Subject: Welding robot for our hire fleet

Hello,

We hire out welding cells to fabrication shops, usually for a few weeks at a time. We need our own six-axis hollow-wrist welding robot, floor-mounted, and would take 300 a year. Hirers drive robots into the end of their travel, snag torch cables on fixtures and leave the machines among spatter and grinding dust. Between hires a robot is craned on and off a lorry, and may stand without power for six months. It must then start without being taught its positions again.

It has to carry 20 kg at a working radius of 1730 mm, measured to the wrist centre. The load may put 43.7 N m on axes 4 and 5 and 19.6 N m on axis 6. Axes 1 to 3 should reach 180 degrees/s, and axes 4, 5 and 6 should reach 360, 290 and 600. We want at least 300 degrees of swing about the foot, repeatability of ±0.1 mm at the torch, and a mass under 300 kg, which is what our smallest crane lifts.

It must fit our existing plinths: four M16 bolts on a 335 mm square, and two 12 mm dowels at opposite corners of a 260 by 340 mm rectangle. Our tools locate on a 62 mm spigot, 6 mm high, with eight M4 screws on a 56 mm circle and a 4 mm pin. The torch cable is 22 mm thick, its end fitting is 38 mm across, and it has to go through the wrist.

This is a mid-priced machine: cost matters, but a robot that comes back broken costs us more. The maker is a machine builder who buys in castings. They can hob and harden gears but not grind the teeth, and their fine-boring head stops at 100 mm.

Regards,
Fleet manager

---

**1. Turn the load into six joint torques**

The reach is a 150 mm offset from J1 to J2, a 760 mm lower arm, and a forearm whose wrist centre lies 795 mm ahead of J3 and 200 mm above it. That is 150 + 760 + √(795² + 200²) = 1730 mm. A moment of 43.7 N m from 20 kg puts the load's centre 223 mm from the wrist centre.

The hardest hold is the arm stretched level. With estimated link masses, J2 holds (46×0.38 + 29×0.85 + 15×1.25 + 6×1.65 + 20×1.80) × 9.81 ≈ 1050 N m. J3 holds about 355 N m in the same way.

| Axis | To hold, N m | Rated, N m | Motor speed at the brief's speed, rpm |
|---|---|---|---|
| J1 | none | 980 | 30 × 139.65 = 4190 |
| J2 | 1050 | 1100 | 30 × 145 = 4350 |
| J3 | 355 | 460 | 30 × 121 = 3630 |
| J4 | 43.7 | 70 | 60 × 82.9 = 4976 |
| J5 | 43.7 | 52 | 48.3 × 101 = 4882 |
| J6 | 19.6 | 26.5 | 100 × 47.88 = 4788 |

The motors may run at 5000 rpm. J1 to J3 use cycloidal reducers. J1's also carries everything above the base: it allows a tilting moment of 3920 N m, against an estimated 3430 N m at J2's peak.

**2. Put the lower arm on one side and bow it outward**

A fork round the elbow would need a second bearing and make the robot wider. A single arm on the right is simpler, but near the upper end of J3's travel the elbow's tail swings past it. The screw heads on the tail's bracket reach 113 mm from the middle plane. A straight arm between its hubs' rims, 121 and 124 mm out, would leave about 10 mm there, less than the 16 mm welding cable. The arm therefore bows out until its inner face is 179 mm from the middle plane.

At its waist the arm is a box of about 130 × 85 mm with walls of 7 to 8 mm, a section modulus of about 105 cm³. In bending, even J2's full 3000 N m peak would stress it to only 29 MPa there.

Twelve M10 screws hold the arm to J2. At 47 kN each and a friction of 0.15 they grip (9×0.068 + 3×0.048) × 47,000 × 0.15 ≈ 5300 N m.

**3. Lead the torch cable through J4 without a giant reducer**

A hollow reducer with a 50 mm bore would be sized by its hole and not by its torque. J4 instead uses a solid 50:1 strain wave unit beside the bore. Its 41-tooth pinion turns a 68-tooth wheel on a hollow shaft.

The teeth can't be ground, so they are hobbed, case-hardened and lapped in pairs. Each gear is thinned by 0.014 mm, which leaves 0.028 / 68 rad, or 1.4 minutes of arc.

**4. Keep the motors out of the wrist**

A J5 motor on its own axis would add 118 mm to one side of a forearm that is 226 mm wide over its covers. Both wrist motors lie crosswise in the forearm's hump instead, and a belt in each prong drives the wrist.

- J5 has a 1:1 belt and a 101:1 reducer with its own input bearings, so the belt doesn't pull on the wave generator.
- J6 goes through a 16:55 belt, 12:30 bevels and 14:78 spur gears round the hollow flange. With a 56-tooth pulley its motor would need 4875 + 169 = 5044 rpm when J5 runs flat out in the adverse direction, and J6 would drop to about 594 degrees/s.
- An eccentric sleeve sets the spur mesh and shims set the bevels, which takes up the play that unground teeth and bored housings leave.
- Flange and liner leave 44 mm clear for the 38 mm cable end.

**5. Let a cheap pin take the crash**

A hard stop on J1 would pass the blow into the castings. J1 has a soft S355 pin, tapered from 42 to 28 mm, in a socket of the base. Its weakest section is 33.3 mm across, 50.5 mm below the blow. At 335 MPa, the yield strength of S355 at this thickness, it gives way there at 33.3³/6 × 335 / 50.5 ≈ 41 kN, and over 25 mm of bending it takes about 1020 J. The steel hardens as it bends, and the estimate is then 59 kN and 1470 J, still to be tested. The stretched arm with its load holds an estimated 820 J at full speed, and J1's motor and gears roughly 200 J more. A pin tapered from 36 to 24 mm would take only about 670 J without hardening, and 980 J with it. A bent pin is lifted out through a notch in the turret. J2 and J3 have sleeved screw-in pins.

**6. Work within a 100 mm boring head**

The bearings bored into castings are 100 mm or less outside. The seats of the reducer cases, J1's carrier and the large motors, 110 to 199 mm, must be milled in a circle, and a trial cut has to prove their fit. The J2 and J3 carriers, 160 and 136 mm across, are centred by pilot rings in 36 mm bored seats and clocked by dowels in slots.

**7. Choose processes for 300 a year**

- **Large castings:** sand casting, since dies wouldn't pay at this volume. The base is cast iron, and the turret and lower arm are ductile iron for stiffness. Every casting from the elbow outward is A356, to unload J2 and J3. Walls need draft, and seats need stock for milling.
- **Gear cover, bearing cap, pulleys, and the torch's ring, strap and block:** 6061, milled or turned.
- **Cable tube, J4 shaft and trunnion:** C45, with ground journals. The flange is stainless, as its spigot can't be painted.
- **Plates and saddles:** laser-cut, and bent where needed.
- **Bought:** motors with brakes and absolute encoders, reducers, bevels, belts, bearings, seals and connectors.

**8. Give every line a place to twist**

Power, encoder and welding cables rise through a 50 mm liner in J1. A free loop of 950 mm takes the 170 degrees at 179 degrees per metre, and the cables are rated for 180. J3 to J6 are fed through a 28 mm conduit in the lower arm. The wrist cables wind loosely round the J4 shaft.

A lithium cell keeps the encoder counts: 3.6 Ah / 0.3 mA = 12,000 hours. It is changed from outside.

**Assembly**

1. Fit the J1 reducer to the turret, lower the turret onto the base, then fit the cable tube, the J1 motor and the J2 drive.
2. Bolt on the lower arm with its pilot rings and stop pin.
3. Build the elbow on the bench with the J3 and J4 drives, then bolt it to the arm.
4. Add the forearm, then the wrist. Set its spur mesh, pin on the bevel wheel and fit the trunnion.
5. Fit and tension the belts, pull the harness, fill with grease and close the covers.
6. Master each axis with a gauge through the reamed holes in its two links, then fit the torch, whose strap stands in front of J6's gauge hole.

**Service:** the belts lie under bolted covers, and the stop pins are renewable. Four M12 threads round the centre of gravity take lifting eyes.

**Check against the brief**

- **20 kg at 1730 mm:** the reach is met; the load is to be tested. By calculation J2 has only 5% in hand, on estimated masses, so its hold isn't shown until the links are weighed.
- **Wrist moments:** met on J4 and J6, open on J5: 70, 52 and 26.5 N m against 43.7, 43.7 and 19.6. J5 also holds about 4 N m of the wrist's own weight and 19.6 / 13.9 = 1.4 N m from J6's pinion. That leaves it 3 N m in hand, too little to count on before the wrist is weighed.
- **Speeds:** met for each axis alone, but J2 and J6 can hold full speed against full load only briefly: that takes 1050 × 3.14 = 3300 W and 19.6 × 10.5 = 205 W before losses, from motors of 3 kW and 200 W. J4 falls just short too: its 43.7 × 6.28 = 275 W grow to about 410 W with losses, from a motor of 400 W. The duty of all three must be worked out against their torque curves, and a motor that fails it enlarged. J6 also reaches its speed when J5 runs flat out in the adverse direction: its motor then turns at 4788 + 166 = 4954 rpm.
- **Swing:** met, 340 degrees.
- **Mass:** about 260 kg estimated; to be weighed.
- **Repeatability:** missed by calculation where J4's load reverses, otherwise to be tested. J4's play alone is 0.21 mm at the nozzle, 506 mm from the wrist centre with the wrist bent square, so paths that reverse J4's load are the risk. That is over the 0.2 mm that ±0.1 allows, so J4's motor and reducer must share a plate that shifts to close the mesh; the play left has to be measured with the elbow warm, as its aluminium then spreads the gears. J1's gears add 0.2 / 95 / 36.75 rad, or 0.13 mm at full stretch, and must be paired closer if the total comes to over 0.2 mm.
- **Plinth and tool faces:** met: 18 mm holes for M16 bolts on a 335 mm square, 12 mm dowel holes at 260 by 340; a 62 mm spigot 6 high, eight M4 on 56 mm and a 4 mm pin.
- **Cable through the wrist:** met for room, with 23 mm of slack when the wrist is straight. Its life is to be tested: the controller holds J6 to ±200 degrees with it fitted, but J4 adds 180, so its 980 mm can be twisted by 380 degrees, or 388 a metre. The controller must hold J4 and J6 together to what the cable's maker allows.
- **Six months without power:** met by calculation, about 16 months on a fresh cell.
- **Craning:** to be tested. Four eyes, each rated at 340 kg on a straight pull and 240 kg at 45 degrees, are strong enough for about 260 kg even if two carry it all, but how level the robot hangs depends on how the arm is folded. One folded pose, with the centre of gravity inside the eyes and over the foot, and the sling's legs clear of arm and cables, must be worked out and stored in the controller for every lift.
- **Crashes, snagged cables, dust and spatter:** to be tested. By calculation J1's stop pin takes the roughly 1020 J of arm and drive even without hardening, but then with nothing in hand, and one has to be bent on trial, as the 1020 J are estimated. A motor still pushing at its 2450 N m peak adds up to 2450 × 0.025 / 0.215 = 285 J, which only hardening covers, so the drive must cut out at the blow. J2's and J3's pins have yet to be sized for theirs. The socket and lug of J1's pin, the reducers of J1 to J3 and the plinth's bolts still have to be checked for the 59 kN that hardening can bring. J4 to J6 have no hard stops, and the controller alone keeps their range; what they would hit or tear beyond it has to be worked out. The torch cable lies open between the prongs, and the welding cable and hose loop outside the arm: their guards aren't drawn yet.
- **Price:** not costed.

The model below still has J4's fixed mesh, and the lifting pose is still to be found. Mesh, pose, motor duty, J2's and J3's pins, the cable guards and the check of the parts that J1's stop pin loads must all be settled before it is released.

design.py (build123d, millimetres) builds the pieces and their assembly, and ends with product, the parts list, where each made piece names the folder of its shop programs. Its other words: bodies: what moves as one, the first standing still; joins: how the copies of a body hold; joints: a tree, each at 0 in the pose drawn; couples: gears, screws, belts and cables; cables: drawn only; order: each copy with the way it comes from, and how far; show: about six seconds of the product at work; stands: false if it is held, hung or bolted down; mounted: what a wall, door or bench holds; yearly: how many are made in a year; spec: the ratings, loads, sizes and flows of such a product; drives: what moves each axis; tools: tool points with their payload; unit: two parts of one bought reducer or screw. Part 1 of 5:

FILE: design.py
"""Six-axis hollow-wrist welding robot: 20 kg at a working radius of 1730 mm.

Each link is drawn with X forward, Y to the robot's left and Z up.
"""
import math
from dataclasses import dataclass, replace
from functools import cache

from build123d import *

WAYS = {"X": Vector(1, 0, 0), "Y": Vector(0, 1, 0), "Z": Vector(0, 0, 1)}
PITCH = {3: 0.5, 4: 0.7, 5: 0.8, 6: 1, 8: 1.25, 10: 1.5, 12: 1.75, 16: 2, 20: 2.5}  # ISO 261 coarse threads
CLEAR = {3: 3.4, 4: 4.5, 5: 5.5, 6: 6.6, 8: 9, 10: 11, 12: 13.5}  # ISO 273 clearance holes
HEAD = {3: (5.5, 2.5), 4: (7, 3), 5: (8.5, 4), 6: (10, 5), 8: (13, 6), 10: (16, 8), 12: (18, 10)}  # ISO 4762: head, key
CORD, GROOVE = 2, (2.8, 1.55)  # O-rings: cord; the groove's width and depth
LEAD_IN = 0.5
FIT = 0.03  # comes off a spigot or shaft that slides into its seat
TIGHT = 0.01  # goes on a ground journal that a bearing is pressed onto
CLAMP_GAP = 0.2  # stays open behind a piece that clamps a bearing ring, so that a ring 0.1 under its width is still squeezed
PRESS = 0.02  # comes off a seat that a bearing is pressed into; half as much under 30 mm
SLOT_PLAY = 0.5  # a dowel may lie so far either way along its slot


def way(axis):
    """The direction of "+X", "-Y" and so on."""
    return WAYS[axis[-1]] * (-1 if axis[0] == "-" else 1)


def point(axis, level, spot=(0, 0)):
    """A spot on the plane across an axis: (y, z) across X, (x, z) across Y, (x, y) across Z."""
    u, v = spot
    return Vector({"X": (level, u, v), "Y": (u, level, v), "Z": (u, v, level)}[axis[-1]])


def at(axis, level, spot=(0, 0), turn=0):
    """The place of a round part whose own z points along the axis."""
    return Location(Plane(point(axis, level, spot), point(axis, 0, (1, 0)), way(axis))) * Rot(0, 0, turn)


def polar(r, angle, centre=(0, 0)):
    return centre[0] + r * math.cos(math.radians(angle)), centre[1] + r * math.sin(math.radians(angle))


def circle_of(pcd, count, first=0, centre=(0, 0)):
    return [polar(pcd / 2, first + 360 * k / count, centre) for k in range(count)]


def grid(us, vs):
    return [(u, v) for u in us for v in vs]


@dataclass(frozen=True)
class Holes:
    """Equal holes in a face that looks along axis. kind: drilled, tapped or reamed; head: a counterbore (diameter, depth)."""
    axis: str
    level: float
    spots: list
    d: float
    depth: float
    kind: str = "drilled"
    through: bool = False
    head: tuple = None

    @property
    def core(self):
        return round(self.d - PITCH[self.d] + 0.01, 1) if self.kind == "tapped" else self.d

    @property
    def drilled(self):
        return self.depth + 3 * PITCH[self.d] if self.kind == "tapped" and not self.through else self.depth

    def section(self):
        r, top = self.d / 2, 2 if self.head else 0
        mouth = [(self.head[0] / 2, top), (self.head[0] / 2, -self.head[1]), (r, -self.head[1])] if self.head else [(r, top)]
        core = [(self.core / 2, -self.depth), (self.core / 2, -self.drilled)] if self.drilled > self.depth else []
        end = self.drilled + self.through
        return [(0, top), *mouth, (r, -self.depth - self.through), *core, (0, -end)]

    def seats(self, above=0):
        """Where the screws' heads bear, so far above the face or the counterbores' floors."""
        sunk = self.head[1] if self.head else 0
        return [at(self.axis, self.level, spot) * Pos(0, 0, above - sunk) for spot in self.spots]


@dataclass(frozen=True)
class Seat:
    """A stepped bore in a face that looks along axis: (diameter, depth) from the mouth inward, with a lead-in at each step."""
    axis: str
    level: float
    spot: tuple
    steps: list

    @property
    def spots(self):
        return [self.spot]

    def section(self):
        section, top = [(0, 0)], 0
        for d, depth in self.steps:
            section += [(d / 2 + LEAD_IN, -top), (d / 2, -top - LEAD_IN), (d / 2, -depth)]
            top = depth
        return [*section, (0, -top)]


@dataclass(frozen=True)
class Facing:
    """A milled face that looks along axis: its outline as circles (one, if it is round), and the height that is cleared over it."""
    axis: str
    level: float
    shape: list
    height: float = 4


def tapped(axis, level, spots, size, depth, through=False):
    return Holes(axis, level, spots, size, depth, "tapped", through)


def cleared(axis, level, spots, size, depth, sunk=0):
    """Through holes for screws of that size, counterbored so deep."""
    return Holes(axis, level, spots, CLEAR[size], depth, through=True, head=(math.ceil(HEAD[size][0] + 1), sunk) if sunk else None)


def reamed(axis, level, spots, d, depth, through=False):
    return Holes(axis, level, spots, d, depth, "reamed", through)


def slotted(axis, level, spot, d, depth, centre=(0, 0), inward=SLOT_PLAY):
    """A slot for a dowel. It points at the pilot or dowel that centres the piece, and so clocks it whatever their distance is. inward: how far it runs that way."""
    along = (Vector(spot) - Vector(centre)).normalized()
    return Facing(axis, level - sum(way(axis)) * depth, [(spot[0] + run * along.X, spot[1] + run * along.Y, (d + FIT) / 2) for run in (-inward, SLOT_PLAY)], depth)


def rounded(corners):
    """A polygon (x, y, radius), anticlockwise, as the circles (x, y, r) that its outline wraps; r is negative in a hollow."""
    circles = []
    for a, b, c in zip(corners[-1:] + corners[:-1], corners, corners[1:] + corners[:1]):
        back, on = ((Vector(*p[:2]) - Vector(*b[:2])).normalized() for p in (a, c))
        centre = Vector(*b[:2]) + (back + on).normalized() * (b[2] / math.sin(math.radians(back.get_angle(on) / 2)))
        circles.append((centre.X, centre.Y, math.copysign(b[2], on.cross(back).Z)))
    return circles


def oblong(u0, u1, v0, v1, r):
    return rounded([(u0, v0, r), (u1, v0, r), (u1, v1, r), (u0, v1, r)])


def grown(circles, by):
    return [(x, y, r + by) for x, y, r in circles]


def spans(circles):
    """The straights of an outline, each from one circle to the next."""
    lines = []
    for (x0, y0, r0), (x1, y1, r1) in zip(circles, circles[1:] + circles[:1]):
        angle = math.degrees(math.atan2(y1 - y0, x1 - x0) - math.acos((r0 - r1) / math.hypot(x1 - x0, y1 - y0)))
        lines.append((Vector(polar(r0, angle, (x0, y0))), Vector(polar(r1, angle, (x1, y1)))))
    return lines


def outline(circles, inset=0):
    """The face inside straights and arcs that wrap these circles anticlockwise."""
    if len(circles) == 1:
        return disc(2 * (circles[0][2] - inset), circles[0][:2])
    lines, edges = spans([(x, y, r - inset) for x, y, r in circles]), []
    for (a, b), (c, _) in zip(lines, lines[1:] + lines[:1]):
        edges.append(Edge.make_line(a, b))
        if (c - b).length > 1e-6:
            edges.append(Edge.make_tangent_arc(b, b - a, c))
    return Face(Wire(edges))


def disc(d, spot=(0, 0)):
    return Pos(*spot) * Face(Wire.make_circle(d / 2))


def across(axis, level):
    return {"X": Plane.YZ.offset(level), "Y": Plane.XZ.offset(-level), "Z": Plane.XY.offset(level)}[axis]


def pad(sketch, axis, start, end, mode=Mode.ADD):
    """Extrudes one face, or a list of them, along an axis from start to end."""
    faces = [across(axis, start) * face for face in (sketch if isinstance(sketch, list) else sketch.faces())]
    return extrude(faces, abs(end - start), dir=WAYS[axis] * math.copysign(1, end - start), mode=mode)


def drafted(circles, axis, levels, mode=Mode.ADD, ruled=True):
    """Lofts an outline through levels (level, inset)."""
    return loft([across(axis, level) * outline(circles, inset) for level, inset in levels], ruled=ruled, mode=mode)


def lathe_solid(section):
    """The solid of a section (radius, z) about z."""
    return Solid.revolve(Face(Wire.make_polygon([(r, 0, z) for r, z in section])), 360, Axis.Z)


def turned(section, place=Location(), mode=Mode.ADD):
    return add(place * lathe_solid(section), mode=mode)


def mill(*facings):
    """Cuts faces on the part that is being built."""
    add([Solid.extrude(across(face.axis[-1], face.level) * outline(face.shape), way(face.axis) * face.height) for face in facings], mode=Mode.SUBTRACT)


def machine(*features):
    """Cuts holes and seats into the part that is being built."""
    tools = [at(feature.axis, feature.level, spot) * lathe_solid(feature.section()) for feature in features for spot in feature.spots]
    if tools:
        add(tools, mode=Mode.SUBTRACT)


def stepped(*steps):
    """A wall of a turned part from steps (diameter, from z, to z)."""
    return [(d / 2, z) for d, z0, z1 in steps for z in (z0, z1)]


def section_of(outside, inside=(), edge=LEAD_IN):
    """The section (radius, z) of a turned part from its outer and inner steps, both rising, with every outer corner chamfered."""
    outer = stepped(*outside)
    inner = stepped(*inside) if inside else [(0, outer[0][1]), (0, outer[-1][1])]
    corners, section = [Vector(p) for p in outer + inner[::-1]], []
    for a, b, c in zip(corners[-1:] + corners[:-1], corners, corners[1:] + corners[:1]):
        if b.X and edge and (b - a).cross(c - b).Z > 0 and min((b - a).length, (c - b).length) > 1.9 * edge:
            section += [b + (a - b).normalized() * edge, b + (c - b).normalized() * edge]
        else:
            section.append(b)
    return [(round(p.X, 4), round(p.Y, 4)) for p in section]


# ---------------------------------------------------------------- axes
J2_X, J2_Z = 150, 505
J2 = (J2_X, J2_Z)
ARM_LENGTH = 760
J4_Z = 200  # the J4 line above J3
FOREARM_LENGTH = 795  # J3 to the wrist centre, along J4
FLANGE_X = 100  # the wrist centre to the tool face
POSE = {"J1": 0, "J2": -14, "J3": 10.5, "J4": 0, "J5": 90, "J6": 0}  # J2 forward from upright, J3 up from square, J5 down
# The controller keeps these ranges; with the torch cable fitted it holds J6 to 200 either way.
TRAVEL = {"J1": (-170, 170), "J2": (-90, 155), "J3": (-80, 165), "J4": (-180, 180), "J5": (-120, 120), "J6": (-360, 360)}
# Each joint has a reamed gauge hole in both its links. A gauge enters the two at the axis's zero (J5: with the flange square upward), which masters the encoder
GAUGE = 5
GAUGE_SEAT = (8, 0)  # the spot face of a gauge hole in a sloping skin

BASE = Rot(0, 0, -90)
ARM = BASE * Pos(J2_X, 0, J2_Z) * Rot(0, POSE["J2"], 0)
ELBOW = ARM * Pos(0, 0, ARM_LENGTH) * Rot(0, -POSE["J3"], 0)
FORE = ELBOW * Pos(FOREARM_LENGTH, 0, J4_Z)
WRIST = FORE * Rot(0, POSE["J5"], 0)


# ---------------------------------------------------------------- bought drives
@dataclass(frozen=True)
class Servo:
    """An AC servo motor. Its flange's face is at z = 0 and its shaft points up."""
    side: float
    flange: float
    pcd: float
    screw: int
    spigot: tuple  # diameter, height
    shaft: tuple  # diameter, length
    key: tuple  # width, height over the shaft
    lengths: tuple  # stator, brake, encoder
    outlet: float  # the power socket, or a small motor's lead, lies so far behind the flange's face
    face_seal: float = 0  # bore of the O-ring in the flange of a motor that stands on a reducer; such a motor has a shaft seal too
    draw_screw: int = 0  # the thread in its shaft's end

    def spots(self, centre=(0, 0), turn=0):
        return circle_of(self.pcd, 4, 45 + turn, centre)

    @property
    def shaft_thread(self):
        return tapped("+Z", self.shaft[1], [(0, 0)], self.draw_screw, 3 * self.draw_screw)


MAIN_MOTOR = Servo(130, 12, 145, 8, (110, 5), (22, 55), (6, 2.5), (118, 40, 28), 94, 115, 6)
ELBOW_MOTOR = Servo(130, 12, 145, 8, (110, 5), (22, 55), (6, 2.5), (106, 40, 28), 126, 115, 6)
WRIST_MOTOR = Servo(60, 7, 70, 5, (50, 3), (14, 30), (5, 2), (66, 28, 24), 28)
ROLL_MOTOR = replace(WRIST_MOTOR, face_seal=53, draw_screw=5)
TOOL_MOTOR = Servo(60, 7, 70, 5, (50, 3), (11, 30), (4, 1.5), (48, 28, 24), 32)


@dataclass(frozen=True)
class Cycloid:
    """A two-stage cycloidal reducer. Its output face is at z = 0."""
    carrier: float
    neck: float
    flange: tuple  # diameter, from z, to z
    spigot: float
    length: float
    bore: float
    case_spots: list
    case_screw: int
    output_spots: list
    output_screw: int
    ratio: float  # input to carrier, seen from the case
    face_seal: float  # bore of the O-ring round the output face's middle
    port: tuple  # where grease passes the output face
    dowel: tuple  # where a pin clocks the output face


J1_REDUCER = Cycloid(170, 199, (250, 26, 52), 199, 72, 82, circle_of(233, 14), 10, circle_of(142, 9, 30), 12, 36.75, 80, (0, 72), polar(71, 250))
J2_REDUCER = Cycloid(160, 180, (222, 38, 60), 190, 84, 42, circle_of(206, 16, 11.25), 8,
                     [polar(r, cluster + step) for cluster in (90, 210, 330) for r, step in ((68, -17), (68, 0), (68, 17), (48, 0))], 10, 145, 48, (0, -70), polar(62, 150))
J3_REDUCER = Cycloid(136, 148, (190, 37, 60), 160, 76, 42, circle_of(175, 16, 11.25), 8,
                     [polar(54, row + step) for row in (0, 180) for step in (-30, 0, 30)], 12, 121, 48, (0, -54), (0, 54))
PORT_BORE, PORT_SEAL = 6, 10
CARRIER_DOWEL = (8, 20)  # half its length in each piece
PILOT_D, PILOT_SEAT = 42, (36, 8)  # the recess that centres a J2 or J3 carrier; the arm's seat for the ring that enters it: diameter, depth
# J4 has a solid cup-type strain wave unit of size 25, beside its bore. Its flexspline is the output, whose face is at z = 0.
J4_RATIO, J4_OUTPUT = 50, (58, 20)  # the output's diameter, and its recess
J4_CASE = [(86, 2, 36), (107, 36, 46), (67 - FIT, 46, 49)]  # body, flange, spigot
J4_CASE_SPOTS, J4_OUTPUT_SPOTS, J4_CASE_SEAL = circle_of(96, 10, 18), circle_of(42, 8), 73
J5_RATIO = 100 + 1  # the flexspline stands still, and the circular spline is the output
# J5's unit has an input shaft on two ball bearings of its own, one in the output's floor and one in this hub. They keep the belt's pull off the wave generator
J5_INPUT_HUB = (36, 76, 83)  # diameter, from y, to y
BEARINGS = {"6816": (80, 100, 10), "6814": (70, 90, 10), "6000": (10, 26, 8), "RB7013": (70, 100, 13)}
NEEDLE_BEARING = (12, 16, 10)  # HK 1210
CIRCLIP = (103.5, 3.15, 3)  # DIN 472 for a 100 bore: its groove's diameter and width, its thickness


@dataclass(frozen=True)
class Stop:
    """A shouldered steel stop pin in a polyurethane sleeve. It stands on z = 0, and is renewed after a hit."""
    thread: int
    screwed: float
    d: float
    height: float


J2_STOP, J3_STOP = Stop(20, 26, 38, 24), Stop(16, 24, 28, 24)

# ---------------------------------------------------------------- base
FOOT, FOOT_HEIGHT = 400, 24
DRUM_R, DRUM_TOP, DRUM_WALL = 192, 159, 12
BOX_REAR, BOX_TOP, BOX_WALL = -300, 146, 9
BOX_PLAN = rounded([(BOX_REAR - 5, -158, 12), (-222, -158, 22), (-190, -122, 24), (-110, -122, 12), (-110, 122, 12), (-190, 122, 24), (-222, 158, 22), (BOX_REAR - 5, 158, 12)])
BOX_WINDOW = oblong(-128, 128, 28, 122, 10)
BASE_DECK = (86, 102)
J1_FACE = 106  # the reducer's carrier stands here
J1_STOP_AT, J1_STOP_FOOT, J1_STOP_TIP = (-215, 0), (42, 8, 64), (28, 127, DRUM_TOP)  # diameter, from z, to z
STOP_BLOCK = rounded([(-256, -46, 22), (-182, -46, 1), (-182, 46, 1), (-256, 46, 22)])
STOP_POCKET = [(J1_STOP_AT[0], y, 24.5) for y in (-16.5, 16.5)]
J1_STOP_HOLE = Holes("+Z", J1_STOP_FOOT[2], [J1_STOP_AT], J1_STOP_FOOT[0], J1_STOP_FOOT[2] - J1_STOP_FOOT[1], head=(44, 0))
STOP_SCREW_HOLE = tapped("-X", -256, [(0, 46)], 8, 256 + J1_STOP_AT[0] - J1_STOP_FOOT[0] / 2, True)
BASE_EARTH_HOLE = Holes("-X", STOP_SCREW_HOLE.level - 2, [(-12, 66)], 4, 10, "tapped", head=(18, 0))  # its seat stays bare
CABLE_WINDOWS = [oblong(y - 30, y + 30, 12, 78, 10) for y in (-76, 76)]  # from the box into the drum, either side of the stop
BASE_CLIP_ANGLES = (207, 194, 153, 166)  # of the power trunk, welding cable, encoder trunk and gas hose, each on a boss under the deck
BASE_CLIP_HOLES = Holes("-Z", 56, [polar(150, angle) for angle in BASE_CLIP_ANGLES], 5, 10, "tapped", head=(22, 0))
ANCHORS = Holes("+Z", FOOT_HEIGHT, grid((-167.5, 167.5), (-167.5, 167.5)), 18, FOOT_HEIGHT, through=True, head=(34, 1))  # for M16, on a 335 square
BASE_DOWELS = Holes("-Z", 0, [(130, 170), (-130, -170)], 12, FOOT_HEIGHT, "reamed", True)  # 12 H7
DRAIN_HOLES = Holes("+Z", BASE_DECK[1], circle_of(236, 4, 22.5), 6.6, BASE_DECK[1] - BASE_DECK[0], through=True)  # they also hold the casting on the mill
TUBE_D, TUBE_BORE, TUBE_FLANGE = 66, 58, 88
SOLE = Facing("-Z", 0, oblong(BOX_REAR - 5, FOOT / 2 + 1, -FOOT / 2 - 8, FOOT / 2 + 8, 0))
BOX_FACE = Facing("-X", BOX_REAR, oblong(-160, 160, -4, BOX_TOP + 2, 0), 6)
DECK_FACE = Facing("-Z", BASE_DECK[0], [(0, 0, 92)])
CARRIER_SEAT = Seat("+Z", J1_FACE + 4, (0, 0), [(J1_REDUCER.carrier, 4), (TUBE_D, J1_FACE - BASE_DECK[0] + 5)])
TUBE_SEAL_SEAT = Seat("-Z", BASE_DECK[0], (0, 0), [(TUBE_D + 2 * GROOVE[1], GROOVE[0])])
J1_CARRIER_HOLES = cleared("-Z", BASE_DECK[0], J1_REDUCER.output_spots, 12, J1_FACE - BASE_DECK[0])
TUBE_HOLES = tapped("-Z", BASE_DECK[0], circle_of(79, 4, 45), 4, 10)
CONNECTOR_PLATE_HOLES = tapped("-X", BOX_REAR, grid((-141, -47, 47, 141), (17, 133)), 5, 9.5)
J1_DOWEL_SLOT = slotted("+Z", J1_FACE, J1_REDUCER.dowel, CARRIER_DOWEL[0], 11)  # the dowel is pressed into the carrier
J1_DRAIN_Z = 95  # old grease leaves the J1 reducer through its carrier, and the base through a rib
J1_DRAIN_PORT = Holes("+Z", J1_FACE, [J1_REDUCER.port], PORT_BORE, J1_FACE - J1_DRAIN_Z)
J1_DRAIN_HOLE = tapped("+Y", DRUM_R - 1, [(0, J1_DRAIN_Z)], 16, 20)
J1_DRAIN_WAY = Holes("+Y", J1_DRAIN_HOLE.level - J1_DRAIN_HOLE.drilled, J1_DRAIN_HOLE.spots, 10, 96)
J1_GAUGE_AT = polar(184, 170)
BASE_GAUGE = reamed("+Z", DRUM_TOP, [J1_GAUGE_AT], GAUGE, 10)

# ---------------------------------------------------------------- turret
DISC_R, DISC_Z = 228, (161, 173, 186)  # rim's lower edge, underside, top
J1_FLANGE_Z = J1_FACE + J1_REDUCER.flange[2]
J1_GEARS, J1_MODULE = (25, 95), 2
J1_MOTOR_ANGLE = 70
J1_MOTOR_AT = polar(J1_MODULE * sum(J1_GEARS) / 2, J1_MOTOR_ANGLE)
J1_MOTOR_Z, GEAR_DECK_Z = 243, 235
J1_WHEEL_Z = (190, 206)
CHEEK = [(-45, 200, 25), (165, 200, 25), (440, 232, -250), (J2_X, J2_Z, 127)]  # side view
CHEEK_NEAR, CHEEK_WALL = -116, 11
CHEEK_FRONT_VIEW = rounded([(CHEEK_NEAR - 20, 150, 0), (96, 150, 0), (98, 350, 110), (-22, 555, 200), (-43, 640, 0), (CHEEK_NEAR - 20, 640, 0)])
SKIRT_AT, SKIRT = (20, -40), [(166, 180), (130, 250), (99, 320), (70, 398)]  # the flare under the shoulder: radius, z
SHOULDER_FACE, MOTOR_FACE = -118, -45  # Y of the J2 rim; Y of the J2 and J3 motors' flanges
J2_FACE = -158  # Y of the J2 reducer's output
TURRET_LUG = [(60, 590, 24), (120, 600, 24), (84, 646, 20)]
J1_LUG, J1_LUG_Z = oblong(202, DISC_R - 2, -20, 20, 5), 148
STOP_NOTCH = [(*polar(r, 160), 25) for r in (-J1_STOP_AT[0], DISC_R + 10)]  # turned over the J1 stop pin, it lets the pin be lifted out
J2_STOP_EAR = rounded([(-72, 466, 6), (-70, 444, 10), (0, 330, 2), (40, 330, 2), (40, 473, 2)])  # the arm's pin meets it at -93 degrees, and the cheek's front at 158
J2_STOP_Y = (CHEEK_NEAR + 0.5, -94)
CABLE_BOX_SIDE = rounded([(-186, 180, 20), (52, 180, 14), (50, 212, 20), (10, 280, 16), (-186, 280, 10)])
CABLE_BOX_Y, CABLE_BOX_TOP = (-212, -100), 278
CABLE_BOX_LEG = oblong(-186, -104, -130, -52, 10)
CABLE_BOX_HATCH = oblong(-170, -120, -192, -68, 8)
TOP_PLATE_EAR = [(-238, -78, 9), (-178, -78, 18)]  # under the top plate's wing
CONDUIT_WINDOW = oblong(-200, -166, 216, 262, 8)
J1_MOTOR_PAD = oblong(J1_MOTOR_AT[0] - 66, J1_MOTOR_AT[0] + 66, J1_MOTOR_AT[1] - 66, J1_MOTOR_AT[1] + 66, 16)
J1_CASE_FACE = Facing("-Z", J1_FLANGE_Z, [(0, 0, 135)])
J1_MOTOR_FACE = Facing("+Z", J1_MOTOR_Z, grown(J1_MOTOR_PAD, 2))
SHOULDER_RIM = Facing("-Y", SHOULDER_FACE, [(*J2, 128)])
J2_MOTOR_FACE = Facing("+Y", MOTOR_FACE, [(*J2, 88)])
SIDE_PLATE_FACE = Facing("-Y", CABLE_BOX_Y[0], oblong(-200, 100, 178, 292, 10), DISC_R + CABLE_BOX_Y[0] + 1)
TOP_PLATE_FACE = Facing("+Z", CABLE_BOX_TOP, oblong(-256, -100, -226, -42, 10))
J1_CASE_SEAT = Seat("-Z", J1_FLANGE_Z, (0, 0), [(J1_REDUCER.spigot, 54), (100 - PRESS / 2, 64.4), (92, 66), (80, 74), (70, 78)])  # case and wheel, bearing (J7, since it enters on the gear), relief, seal, tube
J1_CASE_HOLES = tapped("-Z", J1_FLANGE_Z, J1_REDUCER.case_spots, 10, 17)
J1_MOTOR_SEAT = Seat("+Z", J1_MOTOR_Z, J1_MOTOR_AT, [(MAIN_MOTOR.spigot[0], 22), (62, 57)])
J1_MOTOR_HOLES = tapped("+Z", J1_MOTOR_Z, MAIN_MOTOR.spots(J1_MOTOR_AT), 8, 15)
J2_FLANGE_Y = J2_FACE + J2_REDUCER.flange[2]
J2_CASE_SEAT = Seat("-Y", SHOULDER_FACE, J2, [(226, J2_FLANGE_Y - SHOULDER_FACE), (J2_REDUCER.spigot, 48), (MAIN_MOTOR.spigot[0], 74)])
J2_CASE_HOLES = tapped("-Y", J2_FLANGE_Y, [(J2_X + u, J2_Z + v) for u, v in J2_REDUCER.case_spots], 8, 15)
J2_MOTOR_HOLES = tapped("+Y", MOTOR_FACE, MAIN_MOTOR.spots(J2), 8, 15)
SIDE_PLATE_HOLES = tapped("-Y", CABLE_BOX_Y[0], [(-164, 187.5), (-60, 187.5), (36, 190), (20, 240), (-16, 269), (-106, 269), (-176, 262)], 5, 7.5)
TOP_PLATE_HOLES = tapped("+Z", CABLE_BOX_TOP, [*grid((-178, -112), (-200, -60)), (-178, -166), TOP_PLATE_EAR[0][:2]], 4, 8)
EYE_HOLE = Holes("+Z", CABLE_BOX_TOP, [(-80, -131)], 8, 16, "tapped", True, (22, 0))  # its eye holds the supply lines of the process, and doesn't lift the robot
# Four threads round the centre of gravity take DIN 580 M12 eyes (340 kg each) for a four-leg sling; the eyes come out again before the robot runs,
# and a sealing plug closes the thread in the cable box. There the eye's shank ends clear of the plugs and their cables
LIFTING_FACE = Facing("+Z", J2_Z + 129, oblong(J2_X - 17, J2_X + 17, -98, -62, 0), 3)
LIFTING_HOLES = [*(Holes("+Z", z, spots, 12, depth, "tapped", True, (32, 0)) for z, spots, depth in ((DISC_Z[2] - 1, [(135, 150), (-160, 115)], 24), (CABLE_BOX_TOP, [(-87, -186)], 16))),
                 tapped("+Z", LIFTING_FACE.level, [(J2_X, -80)], 12, 21)]
J1_GREASE_HOLE = tapped("+Z", GEAR_DECK_Z, [(-68, 30)], 8, 23, True)
J1_VENT_HOLE = tapped("+Z", GEAR_DECK_Z, [(-68, -30)], 8, 23, True)
J2_VENT_HOLE = tapped("+Y", MOTOR_FACE, [(J2_X, J2_Z + 78)], 8, 25, True)
LEAD_CLIP_HOLE = tapped("+Z", GEAR_DECK_Z, [(70, -36)], 5, 10)
TRUNK_CLIP_HOLE = tapped("+Z", 222, [(-119, -20)], 5, 10)
HOSE_CLIP_HOLE = tapped("+Y", MOTOR_FACE, [(J2_X - 74, J2_Z + 24)], 5, 10)
TURRET_BLOCK_HOLES = tapped("-Y", CHEEK_NEAR - 8, [(-106, 234), (-106, 250)], 5, 9)
SIGNAL_BLOCK_HOLES = tapped("-Y", TURRET_BLOCK_HOLES.level, [(-112, 211), (-96, 211)], 5, 9)
TURRET_GAUGES = [reamed("+Z", DISC_Z[2], [J1_GAUGE_AT], GAUGE, DISC_Z[2] - DISC_Z[1], True), reamed("-X", J2_X - 133, [(-106, J2_Z)], GAUGE, 12)]

# ---------------------------------------------------------------- lower arm: origin on J2, Z along the arm
ARM_SIDE = [(0, 0, 124), (292, 258, -260), (830, 420, -801), (0, ARM_LENGTH, 91), (-686, 690, -598), (1875, 170, 2000)]
ARM_ROWS = [(-140, -118, -192, 4), (-60, -118, -196, 4), (20, -118, -202, 4), (110, -125, -219, 6), (200, -151, -247, 11), (300, -172, -263, 12),  # z, inner y, outer y, inner crown
            (390, -179, -267, 12), (480, -174, -259, 12), (570, -154, -230, 12), (660, -127, -198, 9), (760, -119, -184, 4), (870, -119, -179, 4)]
ARM_CROWN, ARM_EDGE, ARM_WALL = 10, 7, 7  # the outer crown. The crowns, at 135 from the middle, are the pattern's draft
ARM_FACE = -121
J3_FACE = -150  # Y of the J3 reducer's output
SHOULDER_FLOOR, ELBOW_FLOOR = -186, -172
SHOULDER_SCOOP = [(0, 0, 113), (-42, 152, 52)]
ELBOW_SCOOP = [(-18, 648, 48), (0, ARM_LENGTH, 80)]
ARM_LUG, ARM_LUG_Y = (-17, 11, 622, 650), -80  # x from and to, z from and to
SADDLE_PADS = [(256, -258), (536, -246)]  # z, y
SADDLE_X, SADDLE_SPAN = -42, 38
CONDUIT_PADS = [(-40, 160, -186)]  # x, z, y. Above this saddle the conduit slides, and J3 draws its slack from the arm
CONDUIT_SPAN = 50
J3 = (0, ARM_LENGTH)
SHOULDER_HUB = Facing("+Y", ARM_FACE, [(0, 0, 135)], 10)
ELBOW_HUB = Facing("+Y", ARM_FACE - 3, [(*J3, 100)], 13)  # 3 clear of the heads of the J3 case screws
SADDLE_FACES = [Facing("-Y", y, oblong(SADDLE_X - 40, 12, z - 14, z + 14, 7), 8) for z, y in SADDLE_PADS]
# A carrier's rim lies 1 clear. A ring in a bored seat centres it, since the boring head ends at 100
J2_CARRIER_SEAT, J3_CARRIER_SEAT = (Seat("+Y", face + 4, spot, [(unit.carrier + 2, 4)]) for face, spot, unit in ((J2_FACE, (0, 0), J2_REDUCER), (J3_FACE, J3, J3_REDUCER)))
PILOT_SEATS = [Seat("+Y", face, spot, [PILOT_SEAT]) for face, spot in ((J2_FACE, (0, 0)), (J3_FACE, J3))]
J2_CARRIER_HOLES = cleared("-Y", SHOULDER_FLOOR, J2_REDUCER.output_spots, 10, J2_FACE - SHOULDER_FLOOR, 0.5)
J3_CARRIER_HOLES = cleared("-Y", ELBOW_FLOOR, [(u, ARM_LENGTH + v) for u, v in J3_REDUCER.output_spots], 12, J3_FACE - ELBOW_FLOOR, 0.5)
J2_GREASE_HOLE = tapped("-Y", SHOULDER_FLOOR, [J2_REDUCER.port], 8, J2_FACE - SHOULDER_FLOOR, True)
J3_GREASE_HOLE = tapped("-Y", ELBOW_FLOOR, [(0, ARM_LENGTH - J3_REDUCER.port[1])], 8, J3_FACE - ELBOW_FLOOR, True)
SADDLE_HOLES = [tapped("-Y", y, grid((SADDLE_X - SADDLE_SPAN / 2, SADDLE_X + SADDLE_SPAN / 2), (z,)), 5, 8) for z, y in SADDLE_PADS]
ARM_DRAIN_HOLES = Holes("+Y", ARM_FACE - 1, [(-40, 146), (-40, 176), (-28, 626), (-28, 656)], 6.6, 34, through=True)  # they hold the casting in its fixture, and drain the arm
CONDUIT_HOLES = [Holes("-Y", y, grid((x - CONDUIT_SPAN / 2, x + CONDUIT_SPAN / 2), (z,)), 5, 8, "tapped", head=(18, 0)) for x, z, y in CONDUIT_PADS]
J2_STOP_HOLE = Holes("+Y", ARM_FACE, [(-7, 200)], J2_STOP.thread, J2_STOP.screwed + 3, "tapped", head=(46, 0))
J2_DOWEL_AT, J3_DOWEL_AT = (-J2_REDUCER.dowel[0], J2_REDUCER.dowel[1]), (0, ARM_LENGTH - J3_REDUCER.dowel[1])
J2_DOWEL_SLOT = slotted("+Y", J2_FACE, J2_DOWEL_AT, CARRIER_DOWEL[0], 11)  # each dowel is pressed into its carrier
J3_DOWEL_SLOT = slotted("+Y", J3_FACE, J3_DOWEL_AT, CARRIER_DOWEL[0], 11, J3)
ARM_GAUGES = [reamed("-X", -r, [(-136, z)], GAUGE, 13, True) for _, z, r in (ARM_SIDE[0], ARM_SIDE[3])]
ARM_EARTH_HOLE = Holes("-Y", SHOULDER_FLOOR - 2, [(-64, 85)], 4, 10, "tapped", head=(18, 0))  # its seat stays bare

# ---------------------------------------------------------------- elbow: origin on J3, X along J4
J4 = (0, J4_Z)
ELBOW_FRAME, ELBOW_FRAME_Y = [(0, 0, 105), (244, 150, 22), (140, 165, 30), (70, 146, -40)], (-46, 26)
ELBOW_WALL, ELBOW_PARTING = 8, -41
J3_FLANGE_Y = J3_FACE + J3_REDUCER.flange[2]
BARREL_REAR, BARREL_NOSE = 87, 272
BARREL = [(75, 150), (75, 250), (67, 264), (67, BARREL_NOSE + 2)]  # radius, x
ELBOW_BOX, ELBOW_COVER_Y = rounded([(128, 127, 40), (260, 127, 40), (260, 279, 40), (128, 279, 52)]), -125
ELBOW_COVER = [(220, 167, 40), (220, 239, 40), (180, 227, 52), (88, 204, -40), (108, 132, 30), (178, 92, -35)]
SNOUT_AT, SNOUT_ANGLE = ELBOW_COVER[4][:2], 232  # the cover's mouth, and the way it looks
ELBOW_COVER_DEPTH, COVER_WALL, COVER_FLANGE, SCALLOP = 44, 4, 5, 4.3
SNOUT_MOUTH = [(*polar(v, SNOUT_ANGLE + 90, polar(u, SNOUT_ANGLE, SNOUT_AT)), r) for u, v, r in oblong(6, 40, -40, 40, 0)]
J4_GEARS, J4_MODULE = (41, 68), 2
J4_MOTOR_AT = (J4_MODULE * sum(J4_GEARS) / 2, J4_Z)
GEAR_CASE, GEAR_CASE_WALL = [(*J4, 85), (*J4_MOTOR_AT, 68)], 11
J4_WALL, J4_MOTOR_X = 152, 170  # the reducer stands on the back of this wall, and the motor on its front
J4_OUTPUT_X = J4_WALL - J4_CASE[1][2]
# The shaft turns in a crossed roller bearing, clamped against a circlip, and a ball bearing that finds its place. Both lie in one plain J7 bore
J4_BORE = BEARINGS["RB7013"][1]
J4_BEARING_X = (J4_WALL - CLAMP_GAP, J4_WALL - CLAMP_GAP + BEARINGS["RB7013"][2])
J4_WAIST_X, J4_HEAD_X, J4_END_X = 181, 250, BARREL_NOSE + 6
# The arm's lug meets the first two pins at J3 = -84 and 169 degrees. The third seat is plugged: a pin in it ends the range at -49, for a wire feeder's sake.
BUFFER_SPOTS, BUFFER_Y = [polar(120, angle) for angle in (4, 88, -31)], -76
BRACKET_PAD, BRACKET_Z = rounded([(-128, 86, 8), (-70, 36, 4), (-30, 80, 4), (-66, 118, 6), (-128, 118, 6)]), 116
NECK_BOSSES = [(116, 116, -60), (95, 58, -60), (*polar(95, -66), -70)]  # x, z, y of the top
FINGER_HOLES = tapped("-Y", -106, [polar(r, 33) for r in (107, 118)], 4, 8)  # for a pointer or a limit switch, on a finger beside the J3 reducer
BRACKET_WINDOW = rounded([(-122, 96, 4), (-86, 64, 4), (-54, 96, 4)])
J3_CASE_FACE = Facing("-Y", J3_FLANGE_Y, [(0, 0, 98)])
J3_MOTOR_FACE = Facing("+Y", MOTOR_FACE, [(0, 0, 88)])
ELBOW_COVER_FACE = Facing("-Y", ELBOW_COVER_Y, grown(ELBOW_COVER, 2))
NOSE_FACE = Facing("+X", BARREL_NOSE, [(*J4, 81)])
GEAR_COVER_FACE = Facing("-X", BARREL_REAR, grown(GEAR_CASE, 1))
J4_WALL_FACES = [Facing("-X", J4_WALL, [(*spot, r)]) for spot, r in ((J4, 64), (J4_MOTOR_AT, 55))]
J4_MOTOR_FACE = Facing("+X", J4_MOTOR_X, oblong(77, 175, J4_Z - 76, J4_Z + 76, 10))
BRACKET_FACE = Facing("+Z", BRACKET_Z, oblong(-138, -52, -53, 33, 10))
J3_CASE_SEAT = Seat("-Y", J3_FLANGE_Y, (0, 0), [(J3_REDUCER.spigot, 20), (ELBOW_MOTOR.spigot[0], 46)])
J3_CASE_HOLES = tapped("-Y", J3_FLANGE_Y, J3_REDUCER.case_spots, 8, 19)
J3_MOTOR_HOLES = tapped("+Y", MOTOR_FACE, ELBOW_MOTOR.spots(), 8, 16)
J3_VENT_HOLE = tapped("+Y", MOTOR_FACE, [(0, 73)], 8, 25, True)
J4_REAR_SEAT = Seat("-X", J4_WALL, J4, [(J4_BORE - PRESS / 2, J4_WAIST_X - J4_WALL + 1)])
J4_NOSE_SEAT = Seat("+X", BARREL_NOSE, J4, [(J4_BORE - PRESS / 2, BARREL_NOSE - J4_HEAD_X + 4)])
CIRCLIP_GROOVE = Facing("+X", J4_BEARING_X[1] + CIRCLIP[2] - CIRCLIP[1], [(*J4, CIRCLIP[0] / 2)], CIRCLIP[1])
J4_CASE_SEAT = Seat("-X", J4_WALL, J4_MOTOR_AT, [(J4_CASE[2][0] + FIT, 4), (ROLL_MOTOR.spigot[0], J4_MOTOR_X - J4_WALL + 1)])
J4_CASE_HOLES = tapped("-X", J4_WALL, [(J4_MOTOR_AT[0] + u, J4_Z + v) for u, v in J4_CASE_SPOTS], 5, 11)
J4_MOTOR_HOLES = tapped("+X", J4_MOTOR_X, ROLL_MOTOR.spots(J4_MOTOR_AT), 5, 10)
CLAMP_RING_HOLES = tapped("-X", J4_WALL, circle_of(112, 6, 30, J4), 5, 11)
GEAR_RIM = [r - GEAR_CASE_WALL / 2 for *_, r in GEAR_CASE]
GEAR_COVER_HOLES = tapped("-X", BARREL_REAR, [*(polar(GEAR_RIM[0], angle, J4) for angle in range(80, 281, 40)), *(polar(GEAR_RIM[1], angle, J4_MOTOR_AT) for angle in (-80, -27, 27, 80)),
                                              *((66.5, J4_Z + side * 70) for side in (-1, 1))], 4, 11)
GEAR_COVER_DOWEL = (4, 12)
GEAR_COVER_DOWELS = reamed("-X", BARREL_REAR, [polar(GEAR_RIM[0], 180, J4), polar(GEAR_RIM[1], 0, J4_MOTOR_AT)], GEAR_COVER_DOWEL[0], 7)
PLATE_SLOTS = grid((-39, 39), (-16, 16))  # of a motor plate, about its motor
MOTOR_PLATE = rounded([(-37, -30.5, 4), (37, -30.5, 4), (47, -22, 4), (47, 22, 4), (37, 30.5, 4), (-37, 30.5, 4), (-47, 22, 4), (-47, -22, 4)])
PLATE_THICKNESS = 6
ELBOW_COVER_SPOTS = [(254.5, 180), (254.5, 228), (216, 273.5), (176, 273), (134, 230), (131, 186), (204, 132.5)]
ELBOW_COVER_HOLES = tapped("-Y", ELBOW_COVER_Y, ELBOW_COVER_SPOTS, 4, 9)
BUFFER_HOLES = Holes("-Y", BUFFER_Y, BUFFER_SPOTS, J3_STOP.thread, J3_STOP.screwed + 2, "tapped", head=(36, 0))
BRACKET_HOLES = tapped("+Z", BRACKET_Z, grid((-117, -87), (-32, 12)), 6, 13.5)
ELBOW_BLOCK_HOLES = tapped("-Y", -92, [(150, 212), (150, 240)], 5, 9)
LEAD_HOLE = Holes("+Y", ELBOW_FRAME_Y[1], [(150, 82)], 25, ELBOW_WALL, through=True)  # the J3 and J4 motors' leads leave the neck here
ELBOW_GAUGES = [reamed("-X", -99, [(-64, 0)], GAUGE, 10), reamed("+Z", J4_Z + 69, [(261, 0)], GAUGE, 9)]

# ---------------------------------------------------------------- forearm: origin at the wrist centre
ROOT_X = BARREL_NOSE + 3 - FOREARM_LENGTH
BEAM = [(0, 0, 59), (-360, -190, 318), (-438, 68, 56), (-468, 12, 26), (-428, 16, 30), (-295, -135, -150)]  # side view of a prong and its cover
BEAM_Y, BEAM_WALL = 90, 7
FORK_Y, FORK_ROOT_Y, POCKET_Y = 64, 48, 70  # inner faces of the prongs, 4 clear of the wrist as cast; floor of a belt pocket
CHIN = [(ROOT_X - 2, 66, -66, 66, 65), (-500, 68, -66, 68, 66), (-470, 75, -61, 74, 66), (-430, 80, -42, 76, 56), (-390, 82, -12, 78, 42), (-345, 82, 22, 80, 27)]  # x, half width, bottom, top, corner
ROOT_WALL_X, MOTOR_FLOOR_Z, HUMP_FRONT = -505, 42, -286
BEAM_COVER_DEPTH, GASKET, SEATED_GASKET = 22, 1, 0.85
BEAM_COVER_SPOTS = [(53.5, -4.5), (-45, -43), (-158.5, -11.5), (-297, 20.5), (-412, -5), (-488.5, 25), (-480, 96), (-379, 122), (-243.5, 105), (-131.5, 82), (-27.5, 60.5)]
J5_MOTOR_AT, J6_MOTOR_AT = (-340, 82), (-412, 82)
J5_PLATE_Y, J6_PLATE_Y = 70, -64
J5_PULLEYS, J6_PULLEYS = (24, 24), (16, 55)
J5_SHOULDER = 62
BOSS_FACES = [Facing("-Y", 47, [(0, 0, 54)], 6), Facing("+Y", -62, [(0, 0, 54)], 6)]  # of the J5 bosses, each 2 clear of the wrist's ear
BOSS_D, BOSS_STOCK, BOSS_BEVEL = 104, 2, 1  # the bevel is cast, as no chamfer mill reaches into the fork
ROOT_R, ROOT_WASHER = 35, (8.4, 15, 1.6)  # ISO 7092
ROOT_SPOTS = [polar(ROOT_R, side + 36 * k) for side in (0, 180) for k in (1, 2, 3, 4)]
CABLE_SLOT = [(0, -6.5, 4.5), (0, 6.5, 4.5)]  # a wrist cable's oval plug passes it
CABLE_SLOT_SPOTS = [(33.5, 0), (-33.5, 0)]
ROOT_DOWEL, ROOT_DOWEL_AT = (5, 16), (0, ROOT_R)
SERVICE_WINDOW = oblong(-472, -398, 52, 106, 16)  # a hand reaches the motors' leads through it, under the left cover
LEAD_NOTCH = oblong(-43, -20, -6, 6, 5)  # beside a motor, for its lead
RIGHT_FACE, LEFT_FACE = Facing("-Y", -BEAM_Y, grown(BEAM, 3)), Facing("+Y", BEAM_Y, grown(BEAM, 3))
ROOT_FACE = Facing("-X", ROOT_X, [(0, 0, 70)])
J5_PLATE_FACE, J6_PLATE_FACE = (Facing(axis, y, [(x + u + math.copysign(1, u), z + v, r + 1.5) for u, v, r in MOTOR_PLATE], BEAM_Y - abs(y) + 1)  # a motor plate slides in it
                                for axis, y, (x, z) in (("+Y", J5_PLATE_Y, J5_MOTOR_AT), ("-Y", J6_PLATE_Y, J6_MOTOR_AT)))
ROOT_SEAT = Seat("-X", ROOT_X, (0, 0), [(85, 3), (54, 20)])
ROOT_HOLES = cleared("-X", ROOT_X + 3, ROOT_SPOTS, 8, ROOT_WALL_X - ROOT_X - 3)
ROOT_SCREW_FACE = Facing("+X", ROOT_WALL_X, [(0, 0, ROOT_R + 10)], 12)  # the washers bear on it
ROOT_SLOTS = [Facing("-X", ROOT_WALL_X + 1, [(y + u, z + v, r) for u, v, r in CABLE_SLOT], ROOT_HOLES.depth + 1) for y, z in CABLE_SLOT_SPOTS]
ROOT_DOWEL_SLOT = slotted("-X", ROOT_HOLES.level, ROOT_DOWEL_AT, ROOT_DOWEL[0], 9)  # the dowel is pressed into the J4 shaft
J5_CASE_SPOTS = circle_of(82, 12, 15)
J5_CASE_SEAT = Seat("+Y", 70, (0, 0), [(90, 70 - J5_SHOULDER), (72, 71 - BOSS_FACES[0].level)])
J5_CASE_HOLES = tapped("+Y", J5_SHOULDER, J5_CASE_SPOTS, 3, 8)
TRUNNION_SEAT = Seat("-Y", -76, (0, 0), [(90 - PRESS, 10.6), (83, 15)])  # the bearing finds its place: the reducer locates the wrist
BEAM_COVER_HOLES = [tapped(axis, y, BEAM_COVER_SPOTS, 4, 9) for axis, y in (("-Y", -BEAM_Y), ("+Y", BEAM_Y))]
J5_PLATE_HOLES = tapped("+Y", J5_PLATE_Y, [(J5_MOTOR_AT[0] + u, J5_MOTOR_AT[1] + v) for u, v in PLATE_SLOTS], 4, 9, True)
J6_PLATE_HOLES = tapped("-Y", J6_PLATE_Y, [(J6_MOTOR_AT[0] + u, J6_MOTOR_AT[1] + v) for u, v in PLATE_SLOTS], 4, 9, True)
WRIST_BLOCK_HOLES = tapped("+Y", POCKET_Y, [(-468, 14), (-412, 14)], 5, 9)
GUARD_HOLES = tapped("-Z", 0, grid((-262,), (-75, 75)), 5, 8)  # in a boss under each prong, for a cable guard
FLOOR_HOLES = Holes("-Z", MOTOR_FLOOR_Z, [(-459, 16), (-459, -16)], 22, 6, through=True)  # a wrist cable's plug passes each, and a slit grommet closes it
FOREARM_GAUGES = [reamed("+Z", 67, [(ROOT_X + 8, 0)], GAUGE, 11), reamed("+X", 60, [(67, 0)], GAUGE, 7)]
J6_BELT_WAY = Facing("+Y", -94.5, [(0, 0, 49.5), (*J6_MOTOR_AT, 18)], 5)  # keeps the right cover's bosses 3.5 off the belt

# ---------------------------------------------------------------- wrist: origin at the wrist centre, X along J6
EAR = [(0, 0, 51), (62, -46, 10), (62, 46, 10)]
NEAR_EAR, FAR_EAR = (-60, -23), (24, 46)
WRIST_BLOCK, WRIST_BLOCK_X = oblong(-59, 59, -59, 59, 11), (54, 82)
J6_GEARS, J6_MODULE, J6_SHIFT = (14, 78), 1, 0.25
BEVELS, BEVEL_MODULE, BEVEL_FACE, BEVEL_SHIFT = (12, 30), 1.25, 6.5, 0.35
TRANSFER_Y = -J6_MODULE * sum(J6_GEARS) / 2
ECCENTRIC, SLEEVE_D, SLEEVE_X = 0.3, 20, (18, 23, 52)  # the transfer shaft's sleeve: its back, its shoulder, its front
CAP_FACE = Facing("+X", WRIST_BLOCK_X[1], grown(WRIST_BLOCK, 2))
TRUNNION_FACE = Facing("-Y", NEAR_EAR[0], oblong(-54, 76, -56, 56, 0))
FAR_EAR_FACE = Facing("+Y", FAR_EAR[1] - 1, oblong(-62, WRIST_BLOCK_X[0], -70, 70, 10))
EAR_GAP = Facing("-X", 44, oblong(NEAR_EAR[1], FAR_EAR[0], -70, 70, 10), 96)
J5_OUTPUT_SPOTS = [polar(30, side + 45 * k) for side in (0, 180) for k in (1, 2, 3)]
J5_DOWEL, J5_DOWEL_AT = (4, 12), (-30, 0)
J5_OUTPUT_SEAT = Seat("+Y", FAR_EAR_FACE.level, (0, 0), [(70, 2)])
J5_OUTPUT_HOLES = cleared("+Y", FAR_EAR[1] - 3, J5_OUTPUT_SPOTS, 5, FAR_EAR[1] - 3 - FAR_EAR[0])

# The dowel, h8, slips into the reducer's blind hole, so that no press bears on the output's bearing; the slot's floor shuts it in
J5_DOWEL_SLOT = slotted("+Y", J5_OUTPUT_HOLES.level, J5_DOWEL_AT, J5_DOWEL[0], 7)
DRIVER_HOLES = Holes("-Y", NEAR_EAR[0], J5_OUTPUT_SPOTS, 7.5, NEAR_EAR[1] - NEAR_EAR[0], through=True)  # a key passes to the far ear's screws
BEVEL_ROOM = Seat("-Y", NEAR_EAR[0], (0, 0), [(50, GROOVE[1]), (44, 34)])  # O-ring, gears
TRUNNION_SPOTS = [polar(28.5, side + step) for side in (90, 270) for step in (-22.5, 22.5)]
TRUNNION_HOLES = tapped("-Y", NEAR_EAR[0], TRUNNION_SPOTS, 4, 10)
J6_SEAT = Seat("+X", WRIST_BLOCK_X[1], (0, 0), [(106, GROOVE[1] - CLAMP_GAP), (100, 11), (93, 13), (83, 28), (58, 33), (49, 40)])  # O-ring, bearing, relief, gear, seal, cable
EAR_BACK, SLEEVE_AT = -EAR[0][2], (TRANSFER_Y, ECCENTRIC)  # the sleeve enters from the ear's back, so the J6 bearing's seat stays whole
TRANSFER_MOUTH, TRANSFER_BORE, PINION_POCKET = (Holes("-X", EAR_BACK, [SLEEVE_AT], d, end - EAR_BACK) for d, end in ((22, SLEEVE_X[1]), (SLEEVE_D, SLEEVE_X[2] + 2), (19.5, 69)))
CAP_SPOTS = grid((-49, 49), (-49, 49))
CAP_HOLES = tapped("+X", WRIST_BLOCK_X[1], CAP_SPOTS, 5, 12)
SLEEVE_HOLE = Holes("+Z", 54, [(36, TRANSFER_Y)], 6, 54 - ECCENTRIC - SLEEVE_D / 2, "tapped", True, (7, 32))
# The gear room and the bevel room are each filled on one side and vented on the other.
J6_GREASE_HOLE, J6_VENT_HOLE = (tapped(axis, z, [(62, y)], 6, 30, True) for axis, y, z in (("+Z", -26, 59), ("-Z", 26, -59)))
BEVEL_GREASE_HOLE, BEVEL_VENT_HOLE = (Holes(axis, z, [(-10.5, -36)], 6, 33, "tapped", True, (7, 20)) for axis, z in (("+Z", 51), ("-Z", -51)))
WRIST_GAUGE = Holes("-Z", 0.5 - EAR[0][2], [(0, 34)], GAUGE, 9, "reamed", head=GAUGE_SEAT)


# ---------------------------------------------------------------- turned pieces: outer and inner steps (diameter, from z, to z)
TUBE = [(TUBE_FLANGE, -6, 0), (TUBE_D - FIT, 0, 152)], [(TUBE_BORE + 3, -6, 12), (TUBE_BORE, 12, 152)]
TUBE_FLANGE_HOLES = cleared("-Z", -6, TUBE_HOLES.spots, 4, 6)
TUBE_TOP = TUBE[0][-1][2]
J1_LINER = [(TUBE_BORE - 2, -12, TUBE_TOP - 40), (TUBE_BORE + 0.1, TUBE_TOP - 40, TUBE_TOP), (76, TUBE_TOP, TUBE_TOP + 10)], [(50, -12, TUBE_TOP + 10)]  # pressed in, down to its collar
J1_LINER_MOUTHS = (2, 10)  # radii, below and above
WHEEL_WIDTH = J1_WHEEL_Z[1] - J1_WHEEL_Z[0]
J1_WHEEL = [(J1_MODULE * (J1_GEARS[1] + 2), 0, WHEEL_WIDTH), (86, WHEEL_WIDTH, 22)], [(80, 0, 22)]
J1_WHEEL_HOLES = cleared("+Z", WHEEL_WIDTH, circle_of(100, 6), 5, WHEEL_WIDTH, 5.5)
J1_PINION = [(40, 0, 20), (J1_MODULE * (J1_GEARS[0] + 2), 20, 40)], [(MAIN_MOTOR.shaft[0], 0, 40)]
J1_PINION_SCREW = tapped("+X", 20, [(0, 10)], 5, 6.5, True)
PILOT_RING = [(PILOT_SEAT[0] + 2 * PRESS, 0.5 - PILOT_SEAT[1], 0), (PILOT_D - FIT, 0, 5)], [(26, 0.5 - PILOT_SEAT[1], 5)]  # pressed into the arm, down to its shoulder
J4_SHAFT = ([(70, J4_BEARING_X[0] - 3, J4_BEARING_X[1]), (78, J4_BEARING_X[1], J4_WAIST_X), (59, J4_WAIST_X, J4_HEAD_X), (80 + TIGHT, J4_HEAD_X, J4_HEAD_X + 11), (85, J4_HEAD_X + 11, J4_END_X)],
            [(54, J4_BEARING_X[0] - 3, J4_END_X - 3), (56.2, J4_END_X - 3, J4_END_X)])
J4_SHAFT_THREADS = tapped("+Z", J4_END_X, ROOT_HOLES.spots, 8, 14)
J4_SHAFT_SLOTS = [Facing("+Z", J4_HEAD_X - 0.5, slot.shape, J4_END_X - J4_HEAD_X + 0.5) for slot in ROOT_SLOTS]
J4_DOWEL_HOLE = reamed("+Z", J4_END_X, [ROOT_DOWEL_AT], ROOT_DOWEL[0], 9)
J4_WHEEL_THREADS = tapped("-Z", J4_SHAFT[0][0][1], circle_of(62, 12, 15), 4, 10)
WHEEL_DOWEL = (5, 16)
WHEEL_DOWEL_HOLE = reamed("-Z", J4_WHEEL_THREADS.level, [(31, 0)], WHEEL_DOWEL[0], 9)
J4_TEETH_X, J4_WEB_X = (90, 104), (140, J4_WHEEL_THREADS.level - CLAMP_GAP)
J4_WHEEL = ([(80, 77, J4_TEETH_X[0]), (J4_MODULE * (J4_GEARS[1] + 2), *J4_TEETH_X), (79, J4_TEETH_X[1], J4_BEARING_X[0])],  # its hub clamps the bearing's inner ring
            [(71, 77, J4_WEB_X[0]), (54, *J4_WEB_X), (70 + TIGHT, J4_WEB_X[1], J4_BEARING_X[0])])
J4_WHEEL_HOLES = cleared("+Z", J4_WEB_X[1], J4_WHEEL_THREADS.spots, 4, J4_WEB_X[1] - J4_WEB_X[0])
# The slot for the shaft's dowel goes through the web and opens into the bore, so that no thin wall is left to crack in the quench
J4_WHEEL_PIN_SLOT = slotted("+Z", J4_WEB_X[1], WHEEL_DOWEL_HOLE.spots[0], WHEEL_DOWEL[0], J4_WHEEL_HOLES.depth + 1, inward=WHEEL_DOWEL[0])
J4_PINION = [(J4_MODULE * (J4_GEARS[0] + 2), -17, 0), (J4_OUTPUT[1] - FIT, 0, 4)], []
J4_PINION_HOLES = cleared("-Z", J4_PINION[0][0][1], J4_OUTPUT_SPOTS, 8, -J4_PINION[0][0][1], 8)
J4_LINER = [(53.8, 74, J4_END_X - 2.8), (56, J4_END_X - 2.8, J4_END_X - 0.2), (53.8, J4_END_X - 0.2, 290)], [(50, 74, 290)]  # its collar is caught between the shaft and the forearm
PINION_BEARINGS = (6.5, 14.5, 22.5)  # their faces, along the trunnion
PINION_SEAL, TRUNNION_NOSE = (10, 22, 7), 31  # the seal keeps the bevels' grease off the J6 belt
PINION_SEAL_Z = TRUNNION_NOSE - PINION_SEAL[2]
TRUNNION = ([(44 - FIT, -5, 0), (70 + TIGHT, 0, 16), (75, 16, 18), (32, 18, TRUNNION_NOSE)],
            [(40, -5, PINION_BEARINGS[0]), (26 - PRESS / 2, PINION_BEARINGS[0], PINION_BEARINGS[-1]), (20, PINION_BEARINGS[-1], PINION_SEAL_Z), (PINION_SEAL[1], PINION_SEAL_Z, TRUNNION_NOSE)])
TRUNNION_SCREW_HOLES = cleared("+Z", 18, TRUNNION_SPOTS, 4, 18, 5)
TRUNNION_NOTCHES = [Facing("-Z", -2.5, oblong(x - 10, x + 10, -11, 11, 4), 3) for x in (-21, 21)]  # whichever way round it goes in, its spigot clears the eccentric sleeve
FLANGE_BORE = 44  # clear for the torch cable, from the gap between the ears to the tool face
FLANGE = [(50 - FIT, 68, 71 + CLAMP_GAP), (70, 71 + CLAMP_GAP, 84), (78, 84, 85.5), (90, 85.5, 94), (61.98, 94, FLANGE_X)], [(FLANGE_BORE, 68, FLANGE_X)]  # 62 h7 spigot, 6 high
TOOL_HOLES = tapped("+Z", FLANGE_X, circle_of(56, 8), 4, 9)
TOOL_PIN_HOLE = Holes("+Z", FLANGE_X, [polar(27, 112.5)], 4, 8, "reamed")  # 4 H7
FLANGE_GAUGE = reamed("+Z", 94, [(0, -40.5)], GAUGE - 1, 5)
FLANGE_GEAR_HOLES = tapped("-Z", FLANGE[0][1][1], circle_of(60, 8, 22.5), 4, 8)
J6_TIPS = [round(J6_MODULE * (z + 2 + 2 * shift), 2) for z, shift in zip(J6_GEARS, (J6_SHIFT, -J6_SHIFT))]
J6_GEAR = [(50, 49.5, 55), (J6_TIPS[1], 55, 68), (74.5, 68, 71)], [(47, 49.5, 66), (50, 66, 71)]
J6_LINER = [(46.8, 44, 66.1), (49.8, 66.1, 67.9)], [(FLANGE_BORE, 44, 67.9)]  # the torch cable rubs on it; its collar is caught between gear and flange
J6_GEAR_HOLES = cleared("-Z", 55, FLANGE_GEAR_HOLES.spots, 4, 16, 6)
# J6 is set free of play in three steps: the sleeve is turned until the spur teeth just roll, and locked; the wheel shim sets the bevel wheel, the pinion shim its pinion.
# The wheel's thrust goes through a washer into the sleeve, and from its shoulder into the wrist body.
SHIM, THRUST_WASHER = 0.5, (12.1, 18, 1)  # bore, outside, thickness
WHEEL_SEAT = SLEEVE_X[0] - THRUST_WASHER[2] - SHIM
PINION_BACK = SLEEVE_X[2] + THRUST_WASHER[2] + 0.1  # end float
TRANSFER_SHAFT = [(10 + TIGHT / 2, 8, WHEEL_SEAT), (NEEDLE_BEARING[0] - TIGHT, WHEEL_SEAT, PINION_BACK), (J6_TIPS[0], PINION_BACK, 68)], []
BEVEL_PIN_Z = 13
TRANSFER_PIN_HOLE = Holes("+X", 5.5, [(0, BEVEL_PIN_Z)], 3, 11, through=True)
SLEEVE = [(21.6, *SLEEVE_X[:2]), (SLEEVE_D - PRESS, *SLEEVE_X[1:])], []
SLEEVE_SEAT = Seat("+Z", SLEEVE_X[2], (0, -ECCENTRIC), [(NEEDLE_BEARING[1] - PRESS, 32)])
SLEEVE_BORE = Holes("+Z", SLEEVE_X[2], SLEEVE_SEAT.spots, 13, SLEEVE_X[2] - SLEEVE_X[0], through=True)
SLEEVE_NOTCHES = Holes("-Z", SLEEVE_X[0], circle_of(23, 6), 3, SLEEVE_X[1] - SLEEVE_X[0], through=True)  # a blade turns the sleeve by them, through the trunnion's seat
